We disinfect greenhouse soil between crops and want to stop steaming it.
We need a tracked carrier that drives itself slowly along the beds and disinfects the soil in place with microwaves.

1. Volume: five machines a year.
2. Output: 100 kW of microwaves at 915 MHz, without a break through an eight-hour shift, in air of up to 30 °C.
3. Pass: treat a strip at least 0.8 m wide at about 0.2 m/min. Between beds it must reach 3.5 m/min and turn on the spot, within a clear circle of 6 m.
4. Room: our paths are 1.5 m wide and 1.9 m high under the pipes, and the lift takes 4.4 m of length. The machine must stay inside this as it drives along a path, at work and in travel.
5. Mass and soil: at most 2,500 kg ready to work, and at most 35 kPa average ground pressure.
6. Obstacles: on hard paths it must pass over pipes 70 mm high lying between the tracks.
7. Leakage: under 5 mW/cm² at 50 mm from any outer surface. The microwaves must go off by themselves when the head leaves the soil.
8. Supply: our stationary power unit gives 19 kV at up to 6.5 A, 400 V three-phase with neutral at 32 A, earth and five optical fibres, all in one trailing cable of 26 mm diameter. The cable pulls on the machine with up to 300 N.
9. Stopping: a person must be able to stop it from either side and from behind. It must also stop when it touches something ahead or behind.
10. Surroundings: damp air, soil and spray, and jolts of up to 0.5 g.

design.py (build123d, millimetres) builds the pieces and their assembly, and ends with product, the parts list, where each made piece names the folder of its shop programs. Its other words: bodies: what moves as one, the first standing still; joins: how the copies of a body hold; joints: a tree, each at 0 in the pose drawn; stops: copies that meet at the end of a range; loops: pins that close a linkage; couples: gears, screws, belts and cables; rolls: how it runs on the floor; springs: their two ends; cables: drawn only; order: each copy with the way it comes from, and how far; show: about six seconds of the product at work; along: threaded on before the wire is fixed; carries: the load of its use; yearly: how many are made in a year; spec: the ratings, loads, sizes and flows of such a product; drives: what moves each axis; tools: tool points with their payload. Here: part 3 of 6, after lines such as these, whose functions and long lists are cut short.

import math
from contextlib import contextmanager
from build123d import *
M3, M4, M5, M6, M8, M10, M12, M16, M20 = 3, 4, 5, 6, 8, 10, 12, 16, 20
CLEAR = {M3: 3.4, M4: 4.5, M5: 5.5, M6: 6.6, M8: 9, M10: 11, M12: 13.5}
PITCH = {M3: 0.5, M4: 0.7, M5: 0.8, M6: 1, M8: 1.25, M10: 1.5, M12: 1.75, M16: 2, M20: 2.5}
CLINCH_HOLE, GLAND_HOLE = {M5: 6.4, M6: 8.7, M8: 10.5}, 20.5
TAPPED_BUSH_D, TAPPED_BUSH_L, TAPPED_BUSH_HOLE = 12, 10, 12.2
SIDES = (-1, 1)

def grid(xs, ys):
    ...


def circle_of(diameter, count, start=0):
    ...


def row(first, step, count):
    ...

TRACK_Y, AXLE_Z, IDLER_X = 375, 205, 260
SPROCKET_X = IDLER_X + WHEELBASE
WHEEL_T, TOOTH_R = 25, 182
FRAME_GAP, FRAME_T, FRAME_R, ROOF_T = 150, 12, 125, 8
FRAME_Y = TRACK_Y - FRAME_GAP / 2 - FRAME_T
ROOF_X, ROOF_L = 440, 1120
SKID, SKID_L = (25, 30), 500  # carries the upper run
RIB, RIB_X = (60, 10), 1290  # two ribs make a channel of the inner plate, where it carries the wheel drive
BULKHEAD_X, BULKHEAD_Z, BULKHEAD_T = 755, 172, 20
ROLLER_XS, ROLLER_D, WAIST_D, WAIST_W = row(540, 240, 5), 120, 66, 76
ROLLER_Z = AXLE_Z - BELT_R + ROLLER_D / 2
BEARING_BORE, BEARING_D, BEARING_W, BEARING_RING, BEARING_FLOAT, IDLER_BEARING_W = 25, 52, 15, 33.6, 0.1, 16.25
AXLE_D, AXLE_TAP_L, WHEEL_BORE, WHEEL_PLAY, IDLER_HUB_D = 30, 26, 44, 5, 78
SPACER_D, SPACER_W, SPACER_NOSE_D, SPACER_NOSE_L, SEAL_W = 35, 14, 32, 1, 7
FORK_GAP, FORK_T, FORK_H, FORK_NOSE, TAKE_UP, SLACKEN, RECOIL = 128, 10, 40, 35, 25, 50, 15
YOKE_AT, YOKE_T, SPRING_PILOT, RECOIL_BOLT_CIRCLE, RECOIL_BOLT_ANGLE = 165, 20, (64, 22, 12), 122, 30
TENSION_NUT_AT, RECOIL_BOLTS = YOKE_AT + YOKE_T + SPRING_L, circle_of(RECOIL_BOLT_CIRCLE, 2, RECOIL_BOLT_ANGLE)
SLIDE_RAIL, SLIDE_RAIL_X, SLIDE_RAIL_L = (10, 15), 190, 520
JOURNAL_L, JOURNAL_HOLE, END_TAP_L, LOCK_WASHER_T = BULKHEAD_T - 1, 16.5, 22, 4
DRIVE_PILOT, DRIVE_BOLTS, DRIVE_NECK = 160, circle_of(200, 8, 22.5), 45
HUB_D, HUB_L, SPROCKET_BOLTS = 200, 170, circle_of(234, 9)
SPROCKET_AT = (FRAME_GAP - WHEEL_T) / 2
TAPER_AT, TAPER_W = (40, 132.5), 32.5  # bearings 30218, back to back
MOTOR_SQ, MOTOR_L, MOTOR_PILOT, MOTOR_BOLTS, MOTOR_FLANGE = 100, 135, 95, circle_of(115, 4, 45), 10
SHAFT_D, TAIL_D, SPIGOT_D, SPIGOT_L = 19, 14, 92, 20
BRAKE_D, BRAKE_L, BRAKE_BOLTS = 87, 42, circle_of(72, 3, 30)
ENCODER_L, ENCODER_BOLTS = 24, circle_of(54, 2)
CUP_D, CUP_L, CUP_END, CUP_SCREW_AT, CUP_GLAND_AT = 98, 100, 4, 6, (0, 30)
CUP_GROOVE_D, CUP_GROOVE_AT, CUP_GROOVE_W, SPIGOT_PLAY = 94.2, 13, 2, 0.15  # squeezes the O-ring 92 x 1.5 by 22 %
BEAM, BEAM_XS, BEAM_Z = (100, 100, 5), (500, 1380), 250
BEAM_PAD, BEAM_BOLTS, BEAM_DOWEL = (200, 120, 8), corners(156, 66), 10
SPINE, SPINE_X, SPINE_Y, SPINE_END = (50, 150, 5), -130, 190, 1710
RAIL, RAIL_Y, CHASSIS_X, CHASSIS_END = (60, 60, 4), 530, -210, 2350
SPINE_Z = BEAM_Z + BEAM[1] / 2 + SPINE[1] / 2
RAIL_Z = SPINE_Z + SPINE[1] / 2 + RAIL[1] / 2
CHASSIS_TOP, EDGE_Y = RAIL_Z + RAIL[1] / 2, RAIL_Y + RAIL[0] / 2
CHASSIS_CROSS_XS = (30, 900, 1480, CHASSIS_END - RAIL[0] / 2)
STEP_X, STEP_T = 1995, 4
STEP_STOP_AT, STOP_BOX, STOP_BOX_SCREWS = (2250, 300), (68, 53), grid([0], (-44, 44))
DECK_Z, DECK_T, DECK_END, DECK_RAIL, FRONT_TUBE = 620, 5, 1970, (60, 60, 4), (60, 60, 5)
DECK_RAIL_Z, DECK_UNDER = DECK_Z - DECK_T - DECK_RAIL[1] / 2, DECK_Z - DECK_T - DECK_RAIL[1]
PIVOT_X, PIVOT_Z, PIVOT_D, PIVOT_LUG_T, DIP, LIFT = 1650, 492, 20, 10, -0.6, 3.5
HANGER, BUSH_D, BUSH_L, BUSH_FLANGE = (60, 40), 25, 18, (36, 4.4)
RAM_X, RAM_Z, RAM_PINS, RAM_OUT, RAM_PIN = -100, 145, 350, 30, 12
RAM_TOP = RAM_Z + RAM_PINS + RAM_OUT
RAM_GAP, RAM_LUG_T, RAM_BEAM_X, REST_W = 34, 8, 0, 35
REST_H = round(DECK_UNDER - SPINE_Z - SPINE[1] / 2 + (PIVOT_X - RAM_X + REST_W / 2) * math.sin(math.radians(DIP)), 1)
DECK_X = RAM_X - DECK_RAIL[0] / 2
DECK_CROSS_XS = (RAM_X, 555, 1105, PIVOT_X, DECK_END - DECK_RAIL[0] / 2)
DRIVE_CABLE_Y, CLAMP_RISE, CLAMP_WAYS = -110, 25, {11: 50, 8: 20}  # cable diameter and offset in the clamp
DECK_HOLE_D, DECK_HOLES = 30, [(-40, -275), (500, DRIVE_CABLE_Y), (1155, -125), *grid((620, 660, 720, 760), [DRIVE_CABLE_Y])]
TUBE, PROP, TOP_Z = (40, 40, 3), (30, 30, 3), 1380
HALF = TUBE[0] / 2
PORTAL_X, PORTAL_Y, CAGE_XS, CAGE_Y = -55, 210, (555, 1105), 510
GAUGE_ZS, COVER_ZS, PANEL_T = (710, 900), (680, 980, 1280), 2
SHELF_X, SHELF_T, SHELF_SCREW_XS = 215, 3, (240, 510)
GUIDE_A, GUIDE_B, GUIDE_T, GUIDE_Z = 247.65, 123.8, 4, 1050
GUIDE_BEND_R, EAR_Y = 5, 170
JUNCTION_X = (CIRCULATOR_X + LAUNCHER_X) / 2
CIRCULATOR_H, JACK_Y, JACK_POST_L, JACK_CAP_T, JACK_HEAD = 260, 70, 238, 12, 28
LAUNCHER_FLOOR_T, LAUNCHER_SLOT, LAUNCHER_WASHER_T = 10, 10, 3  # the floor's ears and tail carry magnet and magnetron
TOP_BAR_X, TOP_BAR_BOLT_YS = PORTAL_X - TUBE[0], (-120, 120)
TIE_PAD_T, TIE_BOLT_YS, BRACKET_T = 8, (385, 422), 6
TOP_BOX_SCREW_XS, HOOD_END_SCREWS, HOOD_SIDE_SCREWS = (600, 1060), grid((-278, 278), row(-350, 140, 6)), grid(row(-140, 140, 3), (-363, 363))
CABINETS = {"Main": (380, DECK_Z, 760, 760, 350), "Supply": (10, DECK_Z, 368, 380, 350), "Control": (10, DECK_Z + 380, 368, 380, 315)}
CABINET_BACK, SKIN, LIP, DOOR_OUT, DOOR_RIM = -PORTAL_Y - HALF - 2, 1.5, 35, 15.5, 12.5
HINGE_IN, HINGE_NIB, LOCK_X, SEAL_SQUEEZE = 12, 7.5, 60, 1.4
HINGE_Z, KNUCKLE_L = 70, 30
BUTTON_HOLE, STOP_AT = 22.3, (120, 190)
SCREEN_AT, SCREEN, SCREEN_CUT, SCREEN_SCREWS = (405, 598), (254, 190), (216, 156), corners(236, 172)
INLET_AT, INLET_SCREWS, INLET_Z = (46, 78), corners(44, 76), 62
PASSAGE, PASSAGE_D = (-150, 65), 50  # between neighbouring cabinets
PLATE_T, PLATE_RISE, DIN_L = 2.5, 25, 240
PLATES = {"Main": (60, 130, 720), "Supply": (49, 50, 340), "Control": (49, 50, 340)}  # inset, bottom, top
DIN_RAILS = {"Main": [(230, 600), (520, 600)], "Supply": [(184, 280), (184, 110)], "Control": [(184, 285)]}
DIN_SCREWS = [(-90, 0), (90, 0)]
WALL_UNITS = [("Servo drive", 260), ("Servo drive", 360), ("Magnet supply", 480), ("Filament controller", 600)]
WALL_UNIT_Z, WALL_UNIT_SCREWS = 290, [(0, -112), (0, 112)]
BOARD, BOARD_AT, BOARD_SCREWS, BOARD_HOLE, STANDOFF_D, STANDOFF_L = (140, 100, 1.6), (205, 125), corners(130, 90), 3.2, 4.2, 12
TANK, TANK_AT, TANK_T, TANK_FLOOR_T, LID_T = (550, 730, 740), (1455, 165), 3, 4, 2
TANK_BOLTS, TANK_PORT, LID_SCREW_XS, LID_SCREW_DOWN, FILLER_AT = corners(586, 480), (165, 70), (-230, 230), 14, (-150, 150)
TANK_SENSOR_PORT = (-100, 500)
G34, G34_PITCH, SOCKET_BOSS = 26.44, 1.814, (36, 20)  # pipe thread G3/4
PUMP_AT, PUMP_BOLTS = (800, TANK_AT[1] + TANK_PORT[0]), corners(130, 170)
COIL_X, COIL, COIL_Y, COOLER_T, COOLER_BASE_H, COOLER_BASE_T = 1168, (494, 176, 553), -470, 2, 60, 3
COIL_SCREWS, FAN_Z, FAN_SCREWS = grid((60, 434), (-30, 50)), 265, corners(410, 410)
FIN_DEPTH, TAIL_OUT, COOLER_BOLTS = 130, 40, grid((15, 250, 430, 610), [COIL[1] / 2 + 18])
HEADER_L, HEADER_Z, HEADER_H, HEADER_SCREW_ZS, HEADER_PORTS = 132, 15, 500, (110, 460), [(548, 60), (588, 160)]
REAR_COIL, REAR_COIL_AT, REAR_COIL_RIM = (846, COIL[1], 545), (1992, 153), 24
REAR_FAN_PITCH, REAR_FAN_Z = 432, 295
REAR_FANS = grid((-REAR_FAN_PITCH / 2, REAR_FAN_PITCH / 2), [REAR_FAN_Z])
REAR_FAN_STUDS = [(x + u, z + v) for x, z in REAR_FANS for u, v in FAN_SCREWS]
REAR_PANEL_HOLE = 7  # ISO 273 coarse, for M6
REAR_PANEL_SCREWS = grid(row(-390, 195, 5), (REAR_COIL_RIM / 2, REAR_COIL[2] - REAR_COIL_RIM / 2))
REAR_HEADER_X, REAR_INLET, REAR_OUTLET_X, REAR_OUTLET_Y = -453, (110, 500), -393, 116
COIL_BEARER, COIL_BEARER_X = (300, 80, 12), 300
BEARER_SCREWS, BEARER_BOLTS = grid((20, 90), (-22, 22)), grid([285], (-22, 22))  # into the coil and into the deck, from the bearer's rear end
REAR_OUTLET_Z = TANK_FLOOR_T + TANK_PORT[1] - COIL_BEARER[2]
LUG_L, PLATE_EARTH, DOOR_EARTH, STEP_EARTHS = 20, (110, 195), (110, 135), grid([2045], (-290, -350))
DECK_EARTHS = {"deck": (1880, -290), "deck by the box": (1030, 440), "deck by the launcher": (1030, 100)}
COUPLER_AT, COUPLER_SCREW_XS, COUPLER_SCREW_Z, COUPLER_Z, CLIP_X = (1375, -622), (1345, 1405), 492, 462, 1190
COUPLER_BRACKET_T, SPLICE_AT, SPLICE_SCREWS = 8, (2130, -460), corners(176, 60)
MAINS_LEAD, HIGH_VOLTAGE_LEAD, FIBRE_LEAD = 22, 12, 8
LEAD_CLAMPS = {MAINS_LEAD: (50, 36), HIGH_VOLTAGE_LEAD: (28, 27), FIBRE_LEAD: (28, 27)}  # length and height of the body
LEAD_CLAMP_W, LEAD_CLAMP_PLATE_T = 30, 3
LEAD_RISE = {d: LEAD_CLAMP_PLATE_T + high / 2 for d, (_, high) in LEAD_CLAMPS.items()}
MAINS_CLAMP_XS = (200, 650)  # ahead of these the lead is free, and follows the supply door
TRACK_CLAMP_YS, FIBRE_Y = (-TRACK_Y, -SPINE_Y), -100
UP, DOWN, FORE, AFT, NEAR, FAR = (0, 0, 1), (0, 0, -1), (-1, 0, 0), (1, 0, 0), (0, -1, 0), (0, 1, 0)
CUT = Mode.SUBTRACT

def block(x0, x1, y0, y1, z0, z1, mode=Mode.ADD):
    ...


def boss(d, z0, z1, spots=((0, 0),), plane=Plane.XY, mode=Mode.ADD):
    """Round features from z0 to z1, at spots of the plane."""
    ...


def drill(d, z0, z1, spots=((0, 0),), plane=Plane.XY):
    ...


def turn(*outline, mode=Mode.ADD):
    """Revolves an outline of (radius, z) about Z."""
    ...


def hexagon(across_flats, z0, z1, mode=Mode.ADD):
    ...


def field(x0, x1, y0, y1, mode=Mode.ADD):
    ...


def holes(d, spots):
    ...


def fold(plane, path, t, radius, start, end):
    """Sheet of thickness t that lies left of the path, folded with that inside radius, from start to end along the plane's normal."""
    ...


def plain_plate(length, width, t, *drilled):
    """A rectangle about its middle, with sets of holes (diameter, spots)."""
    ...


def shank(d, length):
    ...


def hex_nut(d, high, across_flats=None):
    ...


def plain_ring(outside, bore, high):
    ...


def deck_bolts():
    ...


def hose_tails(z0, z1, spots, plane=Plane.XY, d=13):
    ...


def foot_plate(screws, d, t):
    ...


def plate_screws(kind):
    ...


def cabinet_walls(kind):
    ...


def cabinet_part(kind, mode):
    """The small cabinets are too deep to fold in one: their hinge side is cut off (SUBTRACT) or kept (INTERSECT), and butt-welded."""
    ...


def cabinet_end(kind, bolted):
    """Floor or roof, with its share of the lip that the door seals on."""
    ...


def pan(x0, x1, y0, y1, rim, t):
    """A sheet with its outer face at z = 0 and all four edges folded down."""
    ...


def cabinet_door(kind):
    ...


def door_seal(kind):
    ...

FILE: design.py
def mounting_plate(kind):
    inset, bottom, top = PLATES[kind]
    left, right, under = inset, CABINETS[kind][2] - inset, PLATE_RISE - PLATE_T
    with BuildPart() as plate:
        fold(Plane.XZ, [(left, 0), (left + 28, 0), (left + 28, under), (right - 28, under), (right - 28, 0), (right, 0)], PLATE_T, PLATE_T, -top, -bottom)
        drill(CLEAR[M6], 0, PLATE_T, plate_screws(kind))
        drill(CLINCH_HOLE[M5], under, PLATE_RISE, [(x + u, y) for x, y in DIN_RAILS[kind] for u, _ in DIN_SCREWS])
        if kind == "Main":
            drill(M5, under, PLATE_RISE, [(x, WALL_UNIT_Z + v) for _, x in WALL_UNITS for _, v in WALL_UNIT_SCREWS])
        if kind != "Control":
            drill(M5, under, PLATE_RISE, [PLATE_EARTH])
        if kind == "Control":
            drill(STANDOFF_D, under, PLATE_RISE, [(BOARD_AT[0] + u, BOARD_AT[1] + v) for u, v in BOARD_SCREWS])
    return plate.part


def make_main_shell():
    return cabinet_walls("Main")


def make_main_floor():
    return cabinet_end("Main", True)


def make_main_roof():
    return cabinet_end("Main", False)


def make_main_door():
    return cabinet_door("Main")


def make_main_seal():
    return door_seal("Main")


def make_main_mounting_plate():
    return mounting_plate("Main")


def make_supply_shell():
    return cabinet_part("Supply", CUT)


def make_supply_side():
    return cabinet_part("Supply", Mode.INTERSECT)


def make_supply_end():
    return cabinet_end("Supply", True)


def make_supply_door():
    return cabinet_door("Supply")


def make_supply_seal():
    return door_seal("Supply")


def make_supply_mounting_plate():
    return mounting_plate("Supply")


def make_control_shell():
    return cabinet_part("Control", CUT)


def make_control_side():
    return cabinet_part("Control", Mode.INTERSECT)


def make_control_floor():
    return cabinet_end("Control", True)


def make_control_roof():
    return cabinet_end("Control", False)


def make_control_door():
    return cabinet_door("Control")


def make_control_seal():
    return door_seal("Control")


def make_control_mounting_plate():
    return mounting_plate("Control")


def hinge_knuckle(way):
    """Drop-shaped, with its welding nib toward -X."""
    turn((0, 0), (6, 0), (6, way * 26), (3, way * KNUCKLE_L), (0, way * KNUCKLE_L))
    block(-HINGE_NIB, 0, -4, 4, 0, way * 26)


def make_hinge_pin_half():
    with BuildPart() as half:
        hinge_knuckle(-1)
        boss(6.9, 0, 16)
    return half.part


def make_hinge_socket_half():
    with BuildPart() as half:
        hinge_knuckle(1)
        drill(7, 0, 17)
    return half.part


def make_lock_body():
    with BuildPart() as body:
        turn((6, -16), (11, -16), (11, 0), (14, 0), (13, 4), (8.5, 4), (8.5, -4), (6, -4))
    return body.part


def make_lock_nut():
    return hex_nut(22, 4, 26)


def make_lock_cam():
    behind = -DOOR_OUT - SKIN
    with BuildPart() as cam:
        with BuildSketch(Plane.XY.offset(behind)):
            with Locations((-7, 0)):
                SlotCenterToCenter(14, 18)
        extrude(amount=-3)
        chamfer(cam.edges().group_by(Axis.Z)[-1], 2)  # the ramp that draws the door onto its seal
        boss(11.9, behind, -4)
        block(-4, 4, -4, 4, -4, 3)
    return cam.part


def operator(head_d, head_h):
    """The front part of a 22 mm control."""
    turn((0, -14), (11, -14), (11, 0), (14.75, 0), (14.75, 10), (head_d / 2, 11), (head_d / 2, head_h - 2), (head_d / 2 - 2, head_h), (0, head_h))


def make_reset_button():
    with BuildPart() as button:
        operator(24, 16)
    return button.part


def make_ready_lamp():
    with BuildPart() as lamp:
        operator(27, 20)
    return lamp.part


def make_fault_lamp():
    return make_ready_lamp()


def make_mode_switch():
    with BuildPart() as switch:
        operator(26, 14)
        block(-4, 4, -16, 16, 14, 28)
    return switch.part


def make_main_switch():
    with BuildPart() as knob:
        operator(44, 14)
        block(-5, 5, -22, 22, 14, 30)
    return knob.part


def make_main_switch_body():
    with BuildPart() as body:
        block(-22, 22, -28, 28, 0, 58)
        drill(22, 0, 14)
    return body.part


def make_stop_button():
    with BuildPart() as button:
        boss(40, 20, 39)
        fillet(button.edges().sort_by(Axis.Z)[-1], 9)
        operator(18, 24)
    return button.part


def make_stop_disc():
    return plain_ring(90, BUTTON_HOLE, 1.5)


def make_contact_block():
    with BuildPart() as contacts:
        boss(29, 0, 16)
        drill(22, 0, 14)
        block(-10, 10, -19, 19, 16, 45)
    return contacts.part


def make_touch_panel():
    with BuildPart() as panel:
        with BuildSketch():
            RectangleRounded(*SCREEN, 6)
        extrude(amount=10)
        block(1 - SCREEN_CUT[0] / 2, SCREEN_CUT[0] / 2 - 1, 1 - SCREEN_CUT[1] / 2, SCREEN_CUT[1] / 2 - 1, -45, 0)
        block(9 - SCREEN[0] / 2, SCREEN[0] / 2 - 9, 9 - SCREEN[1] / 2, SCREEN[1] / 2 - 9, 8.5, 10, CUT)
        drill(M4, 0, 7.5, SCREEN_SCREWS)
    return panel.part


def make_touch_screen():
    return plain_plate(SCREEN[0] - 21, SCREEN[1] - 21, 1)


def make_power_inlet():
    with BuildPart() as inlet:
        block(-36, 34, -48, 48, 0, 30)
        fillet(inlet.edges().filter_by(Axis.Z), 8)
        with BuildSketch(Plane.XZ):
            Polygon((-36, 30), (26, 30), (0, INLET_Z + 26), (-36, INLET_Z + 26), align=None)
        extrude(amount=34, both=True)
        boss(88, -125, -8, [(0, INLET_Z)], Plane.YZ)
        drill(70, -125, -70, [(0, INLET_Z)], Plane.YZ)
        boss(8, -120, -70, [(y, INLET_Z + z) for y, z in circle_of(38, 5, 270)], Plane.YZ)
        drill(M5, 0, 12, INLET_SCREWS)
    return inlet.part


def make_connector_collar():
    with BuildPart() as collar:
        turn((44, -22), (54, -22), (54, 4), (48, 8), (48, 70), (0, 70), (0, -50), (34.5, -50), (34.5, 0), (44, 0))
        drill(8.1, -50, 0, circle_of(38, 5, 90))
        drill(10, -22, 4, circle_of(114, 12))
    return collar.part


def make_connector_body():
    with BuildPart() as body:
        turn((0, 70), (46, 70), (46, 110), (42, 114), (37, 215), (28, 228), (28, 262), (20, 270), (0, 270))
    return body.part


def make_cable_gland():
    with BuildPart() as gland:
        turn((0, -8), (M20 / 2, -8), (M20 / 2, 6), (11.5, 6), (11.5, 19), (8, 24), (0, 24))
        hexagon(24, 0, 5)
        hexagon(24, 7, 15)
        drill(13, -8, 24)
    return gland.part


def make_gland_nut():
    return hex_nut(M20, 3, 24)


def make_grommet(hole=PASSAGE_D, walls=2 * SKIN + 2):
    r = hole / 2
    with BuildPart() as grommet:
        turn((r - 3, -3), (r + 2, -3), (r + 2, 0), (r, 0), (r, walls), (r + 0.8, walls), (r - 1, walls + 3), (r - 3, walls + 3))
    return grommet.part


def make_deck_grommet():
    return make_grommet(DECK_HOLE_D, DECK_T)


def make_cable_clip():
    with BuildPart() as clip:
        block(-14, 14, -14, 14, 0, 2)
        block(-5, 5, -9, 9, 2, 50)
        drill(12, -5, 5, [(0, 40.5)], Plane.YZ)
        drill(5, -5, 5, [(0, 25.5)], Plane.YZ)
    return clip.part


def make_din_rail():
    """Top-hat rail EN 60715, 35 x 7.5."""
    with BuildPart() as rail:
        fold(Plane.YZ, [(-17.5, 6.5), (-13.5, 6.5), (-13.5, 0), (13.5, 0), (13.5, 6.5), (17.5, 6.5)], 1, 0.8, -DIN_L / 2, DIN_L / 2)
        drill(CLEAR[M5], 0, 1, DIN_SCREWS)
    return rail.part


def din_device(width, height, depth, poles):
    """A case with a row of terminals at each end, and a foot that snaps over the EN 60715 rail."""
    x, y = width / 2, height / 2
    with BuildPart() as device:
        block(-x, x, -y, y, 4, depth - 15)
        block(-x, x, 18 - y, y - 18, depth - 15, depth)
        with BuildSketch(Plane.YZ):
            Polygon((-18, 4), (18, 4), (17, 6.45), (17.55, 6.45), (17.55, 7.5), (-17.55, 7.5), (-17.55, 6.45), (-17, 6.45), align=None)
        extrude(amount=x, both=True, mode=CUT)
        drill(min(6, width / poles - 2), depth - 20, depth - 15, grid(row(width / poles / 2 - x, width / poles, poles), (9 - y, y - 9)))
    return device.part


def make_main_breaker():
    return din_device(72, 90, 80, 4)


def make_stop_contactor():
    return din_device(45, 90, 100, 4)


def make_overload_starter():
    return din_device(22.5, 100, 115, 3)


def make_terminal_row():
    return din_device(150, 60, 70, 24)


def make_lift_relay():
    return din_device(45, 80, 90, 4)


def make_safety_relay():
    return din_device(45, 100, 120, 4)


def make_input_module():
    return din_device(110, 100, 80, 10)


def make_controller():
    return din_device(150, 100, 85, 12)


def make_fibre_converter():
    return din_device(45, 100, 95, 5)


def make_release_transmitter():
    return din_device(22.5, 100, 95, 3)


def make_power_supply():
    return din_device(86, 125, 135, 6)


def wall_unit(width):
    with BuildPart() as unit:
        block(-width / 2, width / 2, -100, 100, 0, 180)
        block(-width / 2, width / 2, -122, 122, 0, 3)
        drill(CLEAR[M5], 0, 3, WALL_UNIT_SCREWS)
        with GridLocations(10, 0, width // 10 - 1, 1):  # heat sink
            block(-3, 3, -100, 100, 8, 45, CUT)
        block(-20, 20, 55, 85, 179, 180, CUT)
    return unit.part


def make_servo_drive():
    return wall_unit(80)


def make_magnet_supply():
    return wall_unit(110)


def make_filament_controller():
    return wall_unit(100)


def make_tuner_board():
    return plain_plate(*BOARD, (BOARD_HOLE, BOARD_SCREWS))


def make_standoff():
    return plain_ring(STANDOFF_D, M3, STANDOFF_L)


# ---------------------------------------------------------------- water circuit

def make_tank_floor():
    with BuildPart() as floor:
        with BuildSketch():
            RectangleRounded(TANK[0] + 12, TANK[1] + 12, 10)
            with Locations(*TANK_BOLTS):
                RectangleRounded(32, 50, 5)
            holes(CLEAR[M8], TANK_BOLTS)
        extrude(amount=TANK_FLOOR_T)
    return floor.part


def make_tank_wall():
    x, y = TANK[0] / 2, TANK[1] / 2
    with BuildPart() as wall:
        fold(Plane.XY, [(-x, y), (-x, -y), (x - TANK_T, -y)], TANK_T, TANK_T + 1, 0, TANK[2])
        drill(G34 + 2, -x, TANK_T - x, [TANK_PORT, TANK_SENSOR_PORT], Plane.YZ)
        drill(CLINCH_HOLE[M6], y - TANK_T, y, grid(LID_SCREW_XS, [TANK[2] - LID_SCREW_DOWN]), Plane.XZ)
    return wall.part


def make_tank_lid():
    x, y = TANK[0] / 2 + LID_T + 1, TANK[1] / 2 + LID_T
    with BuildPart() as lid:
        pan(-x, x, -y, y, 34, LID_T)
        drill(CLEAR[M6], -y, y, grid(LID_SCREW_XS, [-LID_SCREW_DOWN - 2 * LID_T]), Plane.XZ)
        drill(100, -LID_T, 0, [FILLER_AT])
    return lid.part


def make_filler_cap():
    with BuildPart() as cap:
        turn((47, 0), (47, -14), (49, -14), (50.6, -LID_T), (50, -LID_T), (50, 0), (62, 0), (62, 14), (56, 22), (0, 22), (0, 18), (47, 18))
    return cap.part


def make_tank_socket():
    return plain_ring(SOCKET_BOSS[0], G34, SOCKET_BOSS[1])


def make_hose_nipple():
    with BuildPart() as nipple:
        shank(G34, 14)
        hexagon(32, 0, 9)
        boss(19, 9, 42)
        drill(14, -14, 42)
    return nipple.part


def tank_sensor(probe_d):
    with BuildPart() as sensor:
        shank(G34, 14)
        boss(probe_d, -90, 0)
        hexagon(32, 0, 9)
        boss(30, 9, 45)
    return sensor.part


def make_level_switch():
    return tank_sensor(16)


def make_water_thermometer():
    return tank_sensor(6)


def make_water_pump():
    axis = [(0, TANK_FLOOR_T + TANK_PORT[1])]
    with BuildPart() as pump:
        boss(130, -190, 0, axis, Plane.YZ)
        fillet(pump.faces().sort_by(Axis.X)[0].edges(), 15)
        boss(90, 0, 30, axis, Plane.YZ)
        boss(124, 30, 150, axis, Plane.YZ)
        block(-70, 70, -35, 35, 6, 40)
        block(-130, -40, -40, 40, 120, 180)  # terminal box
        foot_plate(PUMP_BOLTS, M8, 6)
        hose_tails(150, 195, axis, Plane.YZ, 19)
        hose_tails(130, 190, [(70, 0)], d=19)
    return pump.part


def make_cooler_base():
    near, far = -COIL[1] / 2 + 10, COIL[1] / 2
    with BuildPart() as base:
        path = [(far + 32, COOLER_BASE_T), (far, COOLER_BASE_T), (far, COOLER_BASE_H), (near, COOLER_BASE_H), (near, 0), (near + 24, 0)]
        fold(Plane.YZ, path, COOLER_BASE_T, COOLER_BASE_T, 0, COIL[0] + HEADER_L)
        drill(CLEAR[M6], COOLER_BASE_H - COOLER_BASE_T, COOLER_BASE_H, COIL_SCREWS)
        drill(CLEAR[M8], 0, COOLER_BASE_T, COOLER_BOLTS)
    return base.part


def make_cooler_coil():
    length, y, top = COIL[0], COIL[1] / 2, COIL[2]
    with BuildPart() as coil:
        block(0, length, -y, y, 0, top)
        chamfer(coil.edges().filter_by(Axis.X).group_by(Axis.Z)[-1], 3)
        block(8, length - 8, FIN_DEPTH - y, y, 10, top - 10, CUT)  # plenum
        with Locations(*grid(row(22, 9, 51), [0])):  # gaps between the fins
            block(-2, 2, -y, FIN_DEPTH - y, 10, top - 45, CUT)
        boss(12, 8, length + 55, grid([FIN_DEPTH / 2 - y], row(60, 50, 9)), Plane.YZ)
        block(length, length + 22, -y, 8 - y, HEADER_Z + 10, HEADER_Z + HEADER_H - 10)
        block(length, length + 22, y - 8, y, HEADER_Z + 10, HEADER_Z + HEADER_H - 10)
        boss(42, 35, 485, [(x, FIN_DEPTH / 2 - y) for x, _ in HEADER_PORTS])
        hose_tails(y - FIN_DEPTH / 2, -y - TAIL_OUT, HEADER_PORTS, Plane.XZ, 19)  # the hoses are clamped outside the cover
        drill(M6, 0, 10, COIL_SCREWS)
        drill(M6, top - 10, top, COIL_SCREWS)
        for side in SIDES:
            drill(M6, side * y, side * (y - 8), grid([length + 12], HEADER_SCREW_ZS), Plane.XZ)
    return coil.part


def make_cooler_casing():
    y, top = COIL[1] / 2 + COOLER_T, COIL[2] + COOLER_T
    with BuildPart() as casing:
        fold(Plane.YZ, [(y, 4), (y, top), (-y, top), (-y, top - 48)], COOLER_T, COOLER_T, 0, COIL[0])
        drill(CLEAR[M6], COIL[2], top, COIL_SCREWS)
        drill(400, -y, COOLER_T - y, [(COIL[0] / 2, FAN_Z)], Plane.XZ)
        drill(M5, -y, COOLER_T - y, [(COIL[0] / 2 + u, FAN_Z + v) for u, v in FAN_SCREWS], Plane.XZ)
    return casing.part


def make_header_cover():
    y, end = COIL[1] / 2 + COOLER_T, COIL[0] + HEADER_L
    with BuildPart() as cover:
        fold(Plane.XY, [(COIL[0] + 1, -y), (end, -y), (end, y), (COIL[0] + 1, y)], COOLER_T, COOLER_T, HEADER_Z, HEADER_Z + HEADER_H)
        drill(CLEAR[M6], -y, y, grid([COIL[0] + 12], HEADER_SCREW_ZS), Plane.XZ)
        drill(24, -y, COOLER_T - y, HEADER_PORTS, Plane.XZ)
        for x, z in HEADER_PORTS:  # open slots, so that it slides over the tails
            block(COIL[0], x, y - COOLER_T, y, z - 12, z + 12, CUT)
    return cover.part


def make_header_lid():
    with BuildPart() as lid:
        with BuildSketch() as outline:
            field(1, HEADER_L, -COIL[1] / 2 - COOLER_T, COIL[1] / 2 + COOLER_T)
            fillet(outline.vertices().group_by(Axis.X)[-1], 2 * COOLER_T)
        extrude(amount=COOLER_T)
    return lid.part


def make_rear_cooler_coil():
    """The water enters at the outer row and leaves at the inner one, against the air"""
    x, y, top = REAR_COIL[0] / 2, REAR_COIL[1] / 2, REAR_COIL[2]
    (inlet_y, inlet_z), outer, inner = REAR_INLET, FIN_DEPTH / 2 - y, FIN_DEPTH - 15 - y
    with BuildPart() as coil:
        block(-x, x, -y, y, 0, top)
        block(7 - x, x - 7, FIN_DEPTH - y, y - 10, 10, top - 10, CUT)  # plenum
        block(7 - x, x - 7, y - 10, y, REAR_COIL_RIM, top - REAR_COIL_RIM, CUT)
        with GridLocations(9, 0, 91, 1):  # gaps between the fins
            block(-2, 2, -y, FIN_DEPTH - y, 14, top - 10, CUT)
        for across, high, count in ((outer, inlet_z + 20, 9), (inner, inlet_z - 25, 8)):
            boss(12, REAR_HEADER_X, x - 7, grid([across], row(high - 35, -50, count)), Plane.YZ)
            boss(42, REAR_OUTLET_Z - 17, high, [(REAR_HEADER_X, across)])
        hose_tails(-outer, -inlet_y, [(REAR_HEADER_X, inlet_z)], Plane.XZ, 19)
        boss(24, -inner, -REAR_OUTLET_Y - 12, [(REAR_HEADER_X, REAR_OUTLET_Z)], Plane.XZ)
        hose_tails(REAR_HEADER_X, REAR_OUTLET_X, [(REAR_OUTLET_Y, REAR_OUTLET_Z)], Plane.YZ, 19)
        drill(M6, 0, 10, rear_coil_screws())
        drill(M6, -y, 10 - y, REAR_PANEL_SCREWS, Plane.XZ)
    return coil.part


def rear_coil_screws():
    return [(side * COIL_BEARER_X + v, u - REAR_COIL[1] / 2) for side in SIDES for u, v in BEARER_SCREWS]


def make_rear_cooler_panel():
    with BuildPart() as panel:
        with BuildSketch():
            with Locations((0, REAR_COIL[2] / 2)):
                RectangleRounded(2 * REAR_FAN_PITCH, REAR_COIL[2] - 4, 5)
            holes(400, REAR_FANS)
            holes(M5, REAR_FAN_STUDS)
            holes(REAR_PANEL_HOLE, REAR_PANEL_SCREWS)
        extrude(amount=COOLER_T)
    return panel.part


def make_rear_cooler_bearer():
    length, width, t = COIL_BEARER
    with BuildPart() as bearer:
        with BuildSketch():
            with Locations((length / 2, 0)):
                RectangleRounded(length, width, 6)
            holes(CLEAR[M6], BEARER_SCREWS)
            holes(CLEAR[M8], BEARER_BOLTS)
        extrude(amount=t)
    return bearer.part


def make_fan_frame():
    with BuildPart() as fan:
        foot_plate(FAN_SCREWS, M5, 4)
        boss(408, 4, 70)
        drill(400, 0, 70)
        for r in row(62, 11, 13):  # guard, with slots of 8 to ISO 13857
            turn((r, 67), (r + 3, 67), (r + 3, 70), (r, 70))
        with PolarLocations(0, 4, 45):
            block(0, 202, -4, 4, 66, 72)
        boss(110, 50, 90)
        drill(12.1, 50, 80)
    return fan.part


def make_fan_impeller():
    with BuildPart() as impeller:
        boss(100, 8, 49.8)
        boss(12, 49.8, 79.8)
        with PolarLocations(118, 5):
            with Locations(Location((0, 0, 29), (22, 0, 0))):
                Box(148, 85, 2)
    return impeller.part


# ---------------------------------------------------------------- trailing cable

def make_coupler_bracket():
    wall, rise = -EDGE_Y - COUPLER_AT[1], COUPLER_SCREW_Z - COUPLER_Z
    with BuildPart() as bracket:
        fold(Plane.YZ, [(-42, 0), (wall, 0), (wall, rise + 26)], COUPLER_BRACKET_T, 15, -45, 45)
        drill(50.5, 0, COUPLER_BRACKET_T)
        drill(CLEAR[M6], -wall, COUPLER_BRACKET_T - wall, [(x - COUPLER_AT[0], rise) for x in COUPLER_SCREW_XS], Plane.XZ)
    return bracket.part


def make_cable_coupler():
    """Anchors the aramid member, and parts the cable into 19 kV, 400 V and fibres."""
    with BuildPart() as coupler:
        turn((0, -215), (20, -215), (27, -205), (27, -178), (40, -168), (44, -150), (44, -12), (38, 0), (25, 0), (25, 18), (0, 18))
        drill(8, -150, -12, circle_of(92, 10))
    return coupler.part


def make_coupler_nut():
    return hex_nut(50, 7, 60)


def make_cable_cleat():
    with BuildPart() as cleat:
        block(-14, 14, -42, 34, 0, 44)
        fillet(cleat.edges().filter_by(Axis.X).group_by(Axis.Z)[-1], 8)
        drill(24, -14, 14, [(-22, 24)], Plane.YZ)
        drill(CLEAR[M6], 0, 6)
        drill(12, 6, 44)
    return cleat.part


def make_cable_clamp():
    with BuildPart() as clamp:
        block(-15, 15, -70, 70, 0, 2 * CLAMP_RISE - 5)
        for d, y in CLAMP_WAYS.items():
            drill(d, -15, 15, grid((-y, y), [CLAMP_RISE]), Plane.YZ)
    return clamp.part


def lead_clamp(d):
    """Weld plate, both halves and cover as one"""
    length, high = LEAD_CLAMPS[d]
    with BuildPart() as clamp:
        block(-LEAD_CLAMP_W / 2, LEAD_CLAMP_W / 2, -length / 2, length / 2, 0, LEAD_CLAMP_PLATE_T + high)
        drill(d, -LEAD_CLAMP_W / 2, LEAD_CLAMP_W / 2, [(0, LEAD_RISE[d])], Plane.YZ)
    return clamp.part


def make_splice_box():
    with BuildPart() as box:
        block(-78, 78, -50, 50, 0, 105)
        fillet(box.edges().filter_by(Axis.Z), 8)
        block(-74, 74, -46, 46, 4, 101, CUT)
        foot_plate(SPLICE_SCREWS, M5, 4)
    return box.part


# ---------------------------------------------------------------- where each copy goes, what holds it, and in which order

places, earths = {}, {}
bodies = {"chassis": []}
joins, joints, stops, couples, drives, springs = [], [], [], [], [], []
benches = [[]]  # the order of assembly, and above it the steps of the groups being built aside
carriers = ["chassis"]


def at(x, y, z, z_dir=UP, x_dir=None):
    """A place, with the piece's Z along z_dir. Its X stays along the machine's where it can."""
    return Plane((x, y, z), x_dir or (FAR if abs(z_dir[0]) == 1 else AFT), z_dir).location


def spread(place, spots, z=0, flip=False):
    return [place * Pos(x, y, z) * Rot(180 * flip, 0, 0) for x, y in spots]


def axis_of(place, sign=1):
    return [round(sign * v, 6) for v in place.z_axis.direction]


def point(place, x=0, y=0, z=0):
    return [round(v, 3) for v in (place * Pos(x, y, z)).position]


def upright_plate(x, y, z, t):
    """A plate of thickness t that stands along the machine, with its middle plane at y."""
    return at(x, y + t / 2, z, NEAR)


def copy_of(piece, place, body=None):
    places.setdefault(piece, []).append(place)
    name = f"{piece}-{len(places[piece])}"
    bodies.setdefault(body or carriers[-1], []).append(name)
    return name


def step(names, way, travel):
    """way: a direction, several straight moves from the place outward, or how it is laid in place."""
    how = {"in_place": way} if isinstance(way, str) else {"path": way} if isinstance(way[0], list) else {"from": list(way), "travel": travel}
    benches[-1].append({"put": list(names), **how})


def put(piece, place, way=None, travel=300, body=None, swung=None, **joined):
    """One copy in one step; it comes along its own Z unless a way is given. joined: weld=[copies], press=[copies] and so on."""
    name = copy_of(piece, place, body)
    step([name], way or axis_of(place), travel)
    if swung:
        benches[-1][-1]["turn"] = swung
    joins.extend([name, other, how] for how, others in joined.items() for other in others)
    return name


def put_all(piece, spots, travel=40, onward=()):
    """One after the other, each along its own Z. onward: more moves of the way out, where room is tight."""
    return [put(piece, place, onward and [[travel * v for v in axis_of(place)], *onward], travel) for place in spots]


def press_in(piece, spots, sheet):
    joins.extend([name, sheet, "press"] for name in put_all(piece, spots))


def weld_bushes(tube, mouths):
    for mouth in mouths:
        put("Tapped bush", mouth * Pos(0, 0, -TAPPED_BUSH_L), travel=40, weld=[tube])


def put_sheet(piece, place, way=None, travel=300, studs=(), nuts=(), size=M5, **joined):
    """A sheet whose studs and nuts are pressed in before it goes in."""
    if not studs and not nuts:
        return put(piece, place, way, travel, **joined)
    with aside(f"{piece.lower()} {len(places.get(piece, ())) + 1} with inserts", way or axis_of(place), travel):
        sheet = put(piece, place, **joined)
        press_in(f"Clinch nut M{size}", nuts, sheet)
        for spot in studs:
            put("Clinch stud", spot, axis_of(spot, -1), 20, press=[sheet])
    return sheet


def fit_on_studs(piece, place, spots, foot_t=4, way=None):
    put(piece, place, way)
    put_all("Lock nut M5", spread(place, spots, foot_t), 20)


def fit_earth(name, place):
    """On a stud of its own, where the coat is masked."""
    earths[name] = place * Pos(0, 0, 1.2)
    put("Serrated washer", place, travel=20)
    put("Earth lug", earths[name], travel=20)
    put("Lock nut M5", earths[name] * Pos(0, 0, 1), travel=20)


def put_unit(parts, way, travel=300):
    """The parts (piece, place, body) of one bought unit."""
    names = [copy_of(*part) for part in parts]
    step(names, way, travel)
    return names


def fasten(piece, spots, *onward):
    """Screws without a lock nut go in with medium threadlocker."""
    return put_all(piece, spots, int(piece.rpartition("x")[2]) + 2, onward)


@contextmanager
def aside(name, way, travel=0):
    """What is put inside is built on a bench, and then goes in as one."""
    benches.append([])
    yield
    steps = benches.pop()
    benches[-1].append({"group": name, "steps": steps})
    step(["@" + name], way, travel)


@contextmanager
def carried_by(body):
    carriers.append(body)
    yield
    carriers.pop()


def joint(name, kind, on, where, axis, **more):
    joints.append({"name": name, "type": kind, "on": on, "moves": name, "at": list(where), "axis": list(axis), **more})


def fit_bearings(wheel, body, axle_piece, middle, span, rings=("Bearing inner ring", "Bearing outer ring"), width=BEARING_W):
    """Axle, two bearings, two spacers and two seals in a wheel that turns about the Z of middle. The axle's screws clamp the inner rings."""
    put(axle_piece, middle)
    for flip in (False, True):
        wall, = spread(middle * Rot(180 * flip, 0, 0), [(0, 0)], span / 2)
        seat = wall * Pos(0, 0, -SPACER_W - width)
        _, outer = put_unit([(rings[0], seat), (rings[1], seat, body)], axis_of(seat), 60)
        joins.append([outer, wheel, "press"])
        put("Axle spacer", wall * Pos(0, 0, -SPACER_W), travel=40)
        put("Wheel seal", wall * Pos(0, 0, -WHEEL_PLAY - 1) * Rot(180, 0, 0), axis_of(wall), 40, body, press=[wheel])
    joint(body, "hinge", carriers[-1], point(middle), FAR)

def fit_track_frame(side):
    y = side * TRACK_Y
    wall_y = (FRAME_GAP + FRAME_T) / 2
    plates = []
    for piece, out in (("Inner track plate", -side), ("Outer track plate", side)):
        with aside(f"{piece.lower()} {side:+}", (0, out, 0), 200):
            plates.append(put(piece, upright_plate(IDLER_X, y + out * wall_y, AXLE_Z, FRAME_T)))
            for k in SIDES:
                rail_z = AXLE_Z + k * (FORK_H + SLIDE_RAIL[1] + 1.2) / 2
                put("Slide rail", at(SLIDE_RAIL_X + SLIDE_RAIL_L / 2, y + out * (FRAME_GAP - SLIDE_RAIL[0]) / 2, rail_z), (0, -out, 0), weld=plates[-1:])
                if out == -side:
                    rib = at((RIB_X + SPROCKET_X) / 2, side * (FRAME_Y - RIB[0] / 2), AXLE_Z + k * (FRAME_R - RIB[1] / 2))
                    put("Drive rib", rib, (0, out, 0), weld=plates)
        if out == -side:
            roof = put("Track roof", at(ROOF_X + ROOF_L / 2, y, AXLE_Z + FRAME_R - 2 * ROOF_T), weld=plates)
            bulkhead = put("Bulkhead", at(BULKHEAD_X, y, AXLE_Z, AFT), DOWN, weld=[roof, *plates])
    joins.extend([plates[1], other, "weld"] for other in (roof, bulkhead))
    put("Belt skid", at(ROOF_X + ROOF_L / 2, y, AXLE_Z + FRAME_R - ROOF_T + SKID[1] / 2), weld=[roof])
    for x in BEAM_XS:  # the unit hangs on these while its bolts are started
        put("Dowel 10x24", at(x, side * (FRAME_Y + FRAME_T), BEAM_Z, (0, -side, 0)), travel=40, press=plates[:1])
    return plates[1], bulkhead


def fit_recoil_unit(side, name):
    """The spring is caged between fork and tension nut, and gives only when a stone or a pivot turn pulls harder than the belt's 6 kN."""
    y, slide, recoil = side * TRACK_Y, f"{name} idler slide", f"{name} recoil"
    front, rear = (at(IDLER_X + x, y, AXLE_Z, AFT) for x in (YOKE_AT, TENSION_NUT_AT))
    with carried_by(recoil):
        yoke = put("Fork yoke", front)
        put("Spring pilot", front * Pos(0, 0, YOKE_T), weld=[yoke])
        for k in SIDES:
            cheek = put("Fork cheek", upright_plate(IDLER_X, y + k * (FORK_GAP + FORK_T) / 2, AXLE_Z, FORK_T), (0, k, 0), weld=[yoke])
        spring = put("Recoil spring", front * Pos(0, 0, YOKE_T))
    with carried_by(slide):
        with aside(f"{name} tension nut", AFT, 100):
            nut = put("Tension nut", rear)
            put("Spring pilot", rear * Rot(180, 0, 0), weld=[nut])
        head, _ = fasten("Cap screw M12x240", spread(front, RECOIL_BOLTS, flip=True))
        put_all("Thin nut M12", spread(rear, RECOIL_BOLTS, YOKE_T))
    joint(recoil, "slide", slide, point(front), AFT, range=[0, RECOIL])
    stops.extend([{"joint": recoil, "at": 0, "between": [yoke, head]}, {"joint": recoil, "at": RECOIL, "between": [cheek, nut]}])
    springs.append({"copy": spring, "from": [recoil, point(front, z=YOKE_T)], "to": [slide, point(rear)]})
    return nut


def fit_idler(side, name, outer_plate, bulkhead):
    """The lock bolt clamps the tension screw to the bulkhead with 40 N m against 6. Both hexagons lie in the side plate's opening."""
    y, slide, screw_joint, lock = side * TRACK_Y, f"{name} idler slide", f"{name} tension screw", f"{name} lock bolt"
    middle, thrust, travel = at(IDLER_X, y, AXLE_Z, (0, side, 0)), at(BULKHEAD_X, y, AXLE_Z, FORE), [-TAKE_UP, SLACKEN]
    with carried_by(f"{name} recoil"):
        with aside(f"{name} idler fork", FORE, 800):
            nut = fit_recoil_unit(side, name)
            with aside(f"{name} idler wheel", FORE, 400):
                hub = put("Idler hub", middle, body=f"{name} idler")
                disc = put("Idler disc", middle * Pos(0, 0, -WHEEL_T / 2), body=f"{name} idler", weld=[hub])
                fit_bearings(hub, f"{name} idler", "Idler axle", middle, FORK_GAP, ("Idler bearing cone", "Idler bearing cup"), IDLER_BEARING_W)
            screw = put("Tension screw", thrust, AFT, body=screw_joint)
        head, = fasten("Cap screw M12x25", spread(middle, [(0, 0)], FORK_GAP / 2 + FORK_T))
        fasten("Cap screw M12x25", spread(middle, [(0, 0)], -FORK_GAP / 2 - FORK_T, flip=True))
    tail = at(BULKHEAD_X + BULKHEAD_T, y, AXLE_Z, AFT)
    washer = put("Heavy washer", tail, travel=30, body=screw_joint)
    put("Bolt M8x16", tail * Pos(0, 0, LOCK_WASHER_T), travel=30, body=lock)
    joint(slide, "slide", "chassis", point(middle), AFT, range=travel, holds_by=[nut, screw])
    joint(screw_joint, "hinge", "chassis", point(thrust), FORE, range=[360 * end / PITCH[M20] for end in travel], after={lock: 180}, holds_by=[washer, bulkhead])
    joint(lock, "screw", screw_joint, point(tail), AFT, range=[0, 360], pitch=PITCH[M8])  # only slackened in use, though it can come right out
    couples.append({"follows": slide, "drive": screw_joint, "ratio": PITCH[M20] / 360, "between": [nut, screw]})
    stops.extend({"joint": slide, "at": end, "between": [head, outer_plate]} for end in travel)
    return disc


def fit_track_drive(side, name):
    wheel, spin = f"{name} sprocket", f"{name} motor"
    seat = at(SPROCKET_X, side * (TRACK_Y - FRAME_GAP / 2), AXLE_Z, (0, side, 0))
    outward, inward = axis_of(seat), axis_of(seat, -1)
    tapers = [seat * Pos(0, 0, TAPER_AT[0]), seat * Pos(0, 0, TAPER_AT[1]) * Rot(180, 0, 0)]
    _, hub, sun, *_ = put_unit([
        ("Drive spindle", seat), ("Drive hub", seat, wheel), ("Drive sun shaft", seat, spin),
        ("Drive cap", seat * Pos(0, 0, HUB_L), wheel), ("Drive face seal", seat * Pos(0, 0, 22)),
        *[("Drive bearing cone", place) for place in tapers], *[("Drive bearing cup", place, wheel) for place in tapers]], outward)
    fasten("Bolt M12x30", spread(seat, DRIVE_BOLTS, -FRAME_T, flip=True))
    with carried_by(wheel):
        sprocket = put("Sprocket", upright_plate(SPROCKET_X, side * TRACK_Y, AXLE_Z, WHEEL_T), outward)
        fasten("Cap screw M12x40", spread(seat, SPROCKET_BOLTS, SPROCKET_AT + WHEEL_T))
    face = seat * Pos(0, 0, -DRIVE_NECK)
    stator, rotor = put_unit([("Motor stator", face), ("Motor rotor", face, spin)], inward)
    fasten("Cap screw M8x25", spread(face, MOTOR_BOLTS, -MOTOR_FLANGE, flip=True))
    tail = face * Pos(0, 0, -MOTOR_L) * Rot(180, 0, 0)
    _, disc = put_unit([("Brake body", tail), ("Brake disc", tail, spin)], inward)
    fasten("Cap screw M4x50", spread(face, BRAKE_BOLTS, -MOTOR_L - BRAKE_L, flip=True))
    back = tail * Pos(0, 0, BRAKE_L)
    put_unit([("Encoder body", back), ("Encoder hub", back, spin)], inward)
    put("Set screw", at(*point(back, TAIL_D / 2 + 6, 0, ENCODER_L + 4), AFT), travel=60, body=spin)
    fasten("Cap screw M3x8", spread(back, ENCODER_BOLTS, 2))
    cup = tail * Pos(0, 0, -SPIGOT_L)
    with aside(f"{name} brake cover", inward, 300):
        put("Brake cover", cup)
        put("Cover seal", cup * Pos(0, 0, CUP_GROOVE_AT + CUP_GROOVE_W / 2), outward, 40)
        fit_glands([cup * Pos(*CUP_GLAND_AT, CUP_L)], CUP_END)
    for k in SIDES:
        fasten("Cap screw M4x10", [at(*point(cup, k * CUP_D / 2, 0, CUP_SCREW_AT), (k, 0, 0))])
    joins.extend([[sun, rotor, "press"], [disc, rotor, "press"]])
    joint(wheel, "hinge", "chassis", point(seat, z=FRAME_GAP / 2), FAR)
    joint(spin, "hinge", "chassis", point(face), FAR)
    couples.append({"follows": spin, "drive": wheel, "ratio": -800, "between": [sun, hub], "unit": True})
    # 3.2 N m x 800 x 0.84; the drive limits the peak to what the gearbox bears. 3000 rpm give 4 m/min, 148 rpm the working 0.2 m/min.
    drives.append({"joint": wheel, "by": [stator, rotor], "rated": 2150, "peak": 3500, "speed": 22.5, "brake": True})
    return sprocket


def fit_track(side, name):
    y = side * TRACK_Y
    with aside(f"{name} track unit", (0, side, 0), 700):
        wheels = {f"{name} idler": fit_idler(side, name, *fit_track_frame(side))}
        sprocket = fit_track_drive(side, name)
        for k, x in enumerate(ROLLER_XS, 1):
            body, middle = f"{name} roller {k}", at(x, y, ROLLER_Z, FAR)
            with aside(body, DOWN, 200):
                wheels[body] = put("Roller", middle, body=body)
                fit_bearings(wheels[body], body, "Roller axle", middle, FRAME_GAP)
        for k in SIDES:
            fasten("Bolt M12x30", [at(x, y + k * (FRAME_GAP / 2 + FRAME_T), ROLLER_Z, (0, k, 0)) for x in ROLLER_XS])
        belt = put("Rubber belt", at(IDLER_X, y, AXLE_Z, NEAR), "wound")  # endless, and levered over the slackened idler
    couples.extend({"follows": body, "drive": f"{name} sprocket", "between": [wheel, sprocket], "belt": belt} for body, wheel in wheels.items())
    for x in BEAM_XS:
        fasten("Bolt M12x20", spread(at(x, side * FRAME_Y, BEAM_Z, (0, -side, 0)), BEAM_BOLTS, BEAM_PAD[2]), [0, -side * 60, 0], [0, 0, -400])


def fit_stop_box(place):
    fit_on_studs("Stop box", place, STOP_BOX_SCREWS)
    put("Stop button", place * Pos(0, 0, STOP_BOX[1]))


def fit_chassis():
    """MAG welded."""
    with aside("chassis frame", UP, 500):
        ram_beam = put("Ram beam", at(RAM_BEAM_X, 0, SPINE_Z, UP, FAR))
        spines = []
        for side in SIDES:
            put("Ram foot", upright_plate(RAM_X, side * (RAM_GAP + RAM_LUG_T) / 2, RAM_Z, RAM_LUG_T), DOWN, weld=[ram_beam])
            spines.append(put("Spine", at((SPINE_X + SPINE_END) / 2, side * SPINE_Y, SPINE_Z), (0, side, 0), weld=[ram_beam]))
            for k in SIDES:
                put("Pivot lug", upright_plate(PIVOT_X, side * SPINE_Y + k * (SPINE[0] + PIVOT_LUG_T) / 2, PIVOT_Z, PIVOT_LUG_T), UP, weld=spines[-1:])
        for x in BEAM_XS:
            beam = put("Cross beam", at(x, 0, BEAM_Z, UP, FAR), DOWN, weld=spines)
            for side in SIDES:
                put("Beam pad", at(x, side * FRAME_Y, BEAM_Z, (0, -side, 0)), (0, side, 0), weld=[beam])
        put("Cable clamp", at(BEAM_XS[1], 0, BEAM_Z + BEAM[1] / 2), weld=[beam])
        tubes = [put("Chassis cross tube", at(x, 0, RAIL_Z, UP, FAR), weld=spines) for x in CHASSIS_CROSS_XS[:-1]]
        rails = [put(piece, at(CHASSIS_X, side * RAIL_Y, RAIL_Z), weld=tubes) for side, piece in zip(SIDES, ("Near chassis rail", "Far chassis rail"))]
        last = put("Chassis cross tube", at(CHASSIS_CROSS_XS[-1], 0, RAIL_Z, UP, FAR), weld=rails)
        step_tube = put("Chassis cross tube", at(STEP_X + RAIL[0] / 2, 0, RAIL_Z, UP, FAR), weld=rails)  # under the step's front edge, for whoever stands on it
        for x, tube in zip(CHASSIS_CROSS_XS[1:], tubes[1:]):
            put(f"Cable clamp {FIBRE_LEAD}", at(x, FIBRE_Y, CHASSIS_TOP - RAIL[1], DOWN), travel=40, weld=[tube])
        for y in TRACK_CLAMP_YS:
            put(f"Cable clamp {FIBRE_LEAD}", at(CHASSIS_CROSS_XS[-1], y, CHASSIS_TOP - RAIL[1], DOWN, FAR), travel=40, weld=[last])
            put(f"Cable clamp {HIGH_VOLTAGE_LEAD}", at(CHASSIS_CROSS_XS[2], y, CHASSIS_TOP, UP, FAR), travel=40, weld=[tubes[2]])
        weld_bushes(rails[0], [at(x, -EDGE_Y, COUPLER_SCREW_Z, NEAR) for x in (*COUPLER_SCREW_XS, CLIP_X)])
        seats = (SPLICE_AT, SPLICE_SCREWS), (STEP_STOP_AT, STOP_BOX_SCREWS), ((0, 0), STEP_EARTHS)
        studs = [place for middle, spots in seats for place in spread(at(*middle, CHASSIS_TOP), spots)]
        put_sheet("Rear step", at(STEP_X, 0, CHASSIS_TOP), studs=studs, weld=[last, step_tube, *rails])
        for side, spine in zip(SIDES, spines):  # out of reach, under the deck's front tube
            put("Rest block", upright(RAM_X, side * SPINE_Y, SPINE_Z + (SPINE[1] + REST_H) / 2), UP, weld=[spine])
    put("Tail edge", at(CHASSIS_END, 0, RAIL_Z), AFT, glue=[last])
    fit_stop_box(at(*STEP_STOP_AT, CHASSIS_TOP + STEP_T))
    for side, rail in zip(SIDES, rails):
        put("Rail plug", at(CHASSIS_X, side * RAIL_Y, RAIL_Z, FORE), press=[rail])  # tube plugs are drawn with their ribs pressed flat
        put("Rail plug", at(CHASSIS_END, side * RAIL_Y, RAIL_Z, AFT), press=[rail])


def fit_pin(pin, nut, middle, length, *onward):
    put(pin, middle * Pos(0, 0, length / 2), [[(length + 30) * v for v in axis_of(middle)], [0, 0, -600]])
    put_all(nut, [middle * Rot(180, 0, 0) * Pos(0, 0, length / 2)], 30, onward)


def fit_lift():
    for side in SIDES:
        fit_pin("Pivot pin", "Lock nut M16", at(PIVOT_X, side * SPINE_Y, PIVOT_Z, (0, -side, 0)), SPINE[0] + 2 * PIVOT_LUG_T,
                [300, 0, 0], [0, -side * 40, 0], [0, 0, -450])  # the nut comes up between the belts, ahead of the step's tube
    foot = at(RAM_X, 0, RAM_Z)
    housing, _, rod = put_unit([("Ram housing", foot, "ram"), ("Ram motor", foot, "ram"), ("Ram rod", foot * Pos(0, 0, RAM_OUT), "ram rod")],
                               FORE)
    fit_pin("Ram pin", "Lock nut M10", at(RAM_X, 0, RAM_Z, NEAR), RAM_GAP + 2 * RAM_LUG_T)
    with carried_by("deck"):
        fit_pin("Ram pin", "Lock nut M10", at(RAM_X, 0, RAM_TOP, NEAR), RAM_GAP + 2 * RAM_LUG_T)
    # At work the controller moves the ram by the soil sensors, and holds the chambers 5 over the soil however deep the treads sink.
    # The ram's end switches are set to this range; its own stroke ends at 3.9 degrees.
    joint("head lift", "hinge", "chassis", (PIVOT_X, 0, PIVOT_Z), FAR, range=[DIP, LIFT], moves="deck")
    joint("ram", "hinge", "chassis", point(foot), FAR, range=[-2, 2])
    joint("ram rod", "slide", "ram", point(foot), UP, range=[round((PIVOT_X - RAM_X) * math.sin(math.radians(end)), 1) for end in (DIP, LIFT)])
    stops.append({"joint": "head lift", "at": DIP, "between": ["Front deck tube-1", "Rest block-1"]})
    drives.append({"joint": "ram rod", "by": [housing, rod], "rated": 10000, "peak": 12000, "speed": 5, "brake": True})  # its screw locks itself


def upright(x, y, z, facing=FORE):
    """A tube that stands on this point, with its own Z facing that way."""
    return at(x, y, z, facing, UP)


def fit_deck_frame():
    """Deck and generator frame, MAG welded."""
    rail_x, top = (CHASSIS_X + DECK_END) / 2, TOP_Z - HALF
    portal_z, cage_z = (GUIDE_Z - GUIDE_B / 2 - floor_t - HALF for floor_t in (GUIDE_T, LAUNCHER_FLOOR_T))
    with aside("deck frame", UP, 900):
        rails = [put("Deck rail", at(rail_x, -RAIL_Y, DECK_RAIL_Z))]
        tubes = {x: put("Front deck tube" if x == RAM_X else "Deck cross tube", at(x, 0, DECK_RAIL_Z, UP, FAR), weld=rails) for x in DECK_CROSS_XS}
        rails.append(put("Deck rail", at(rail_x, RAIL_Y, DECK_RAIL_Z), weld=tubes.values()))
        for x in MAINS_CLAMP_XS:
            put(f"Cable clamp {MAINS_LEAD}", at(x, -EDGE_Y, DECK_RAIL_Z, NEAR), travel=40, weld=rails[:1])
        for side, y in grid(SIDES, TIE_BOLT_YS):
            put("Long sleeve", at(DECK_X, side * y, DECK_RAIL_Z, AFT), FORE, weld=[tubes[RAM_X]])
        hangers = []
        for side in SIDES:
            put("Ram lug", upright_plate(RAM_X, side * (RAM_GAP + RAM_LUG_T) / 2, RAM_TOP, RAM_LUG_T), DOWN, weld=[tubes[RAM_X]])
            hangers.append(put("Pivot hanger", at(PIVOT_X, side * SPINE_Y, PIVOT_Z, FAR, UP), DOWN, weld=[tubes[PIVOT_X]]))
        under = at(0, 0, DECK_Z - DECK_T)
        plate = put_sheet("Deck plate", under, studs=spread(under, DECK_EARTHS.values()), nuts=spread(under, deck_bolts(), flip=True), size=M8,
                          weld=[*rails, *tubes.values()])
        portal = [put("Portal upright", upright(PORTAL_X, side * PORTAL_Y, DECK_Z), UP, weld=[plate]) for side in SIDES]
        bearers = [put("Portal bearer", at(PORTAL_X, 0, portal_z, UP, FAR), FORE, weld=portal)]
        head = put("Portal head", at(PORTAL_X, 0, top, UP, FAR), weld=portal)
        for y in TOP_BAR_BOLT_YS:
            put("Short sleeve", at(PORTAL_X - HALF, y, top, AFT), weld=[head])
        post = put("Isolator post", upright(JUNCTION_X, JACK_Y, DECK_Z), UP, weld=[plate])
        put("Post cap", at(JUNCTION_X, JACK_Y, DECK_Z + JACK_POST_L), weld=[post])
        near = [put("Near upright", upright(x, -PORTAL_Y, DECK_Z), UP, 800, weld=[plate]) for x in CAGE_XS]
        far = [put("Far upright", upright(x, CAGE_Y, DECK_Z, FAR), UP, 800, weld=[plate]) for x in CAGE_XS]
        for x, *pair in zip(CAGE_XS, near, far):
            bearers.append(put("Cage bearer", at(x, 0, cage_z, UP, FAR), travel=500, weld=pair))
            weld_bushes(pair[1], [at(x, CAGE_Y + HALF, z, FAR) for z in COVER_ZS])
        for (x, z), bearer in zip([(PORTAL_X, portal_z), *grid(CAGE_XS, [cage_z])], bearers):
            weld_bushes(bearer, [at(x, side * EAR_Y, z + HALF) for side in SIDES])
        for side, post in zip(SIDES, portal):
            weld_bushes(post, [at(PORTAL_X - HALF, side * PORTAL_Y, z, FORE) for z in GAUGE_ZS])
        tops = [put("Near top rail", at(0, -PORTAL_Y, top), weld=[head, *near]), put("Far top rail", at(0, CAGE_Y, top), weld=far)]
        cross = [put("Cage cross tube", at(x, 0, top, UP, FAR), weld=tops) for x in CAGE_XS]
        middle = put("Middle top rail", at(0, PORTAL_Y, top), weld=[head, cross[0]])
        weld_bushes(middle, [at(x, PORTAL_Y, TOP_Z) for x in SHELF_SCREW_XS])
        for y, rail in zip((-PORTAL_Y, CAGE_Y), tops):
            weld_bushes(rail, [at(x, y, TOP_Z) for x in SHELF_SCREW_XS + TOP_BOX_SCREW_XS])
        for name, spot in DECK_EARTHS.items():
            fit_earth(name, at(*spot, DECK_Z))
        for spot in DECK_HOLES:
            put("Deck grommet", at(*spot, DECK_Z, DOWN), UP, 40, snap=[plate])
        for side, hanger, rail in zip(SIDES, hangers, rails):
            for k in SIDES:
                put("Pivot bush", at(PIVOT_X, side * SPINE_Y + k * HANGER[1] / 2, PIVOT_Z, (0, k, 0)), travel=40, press=[hanger])
            put("Rail plug", at(CHASSIS_X, side * RAIL_Y, DECK_RAIL_Z, FORE), press=[rail])
            put("Rail plug", at(DECK_END, side * RAIL_Y, DECK_RAIL_Z, AFT), press=[rail])
            put("Frame plug", at(PORTAL_X, side * (PORTAL_Y + HALF), top, (0, side, 0)), press=[head])
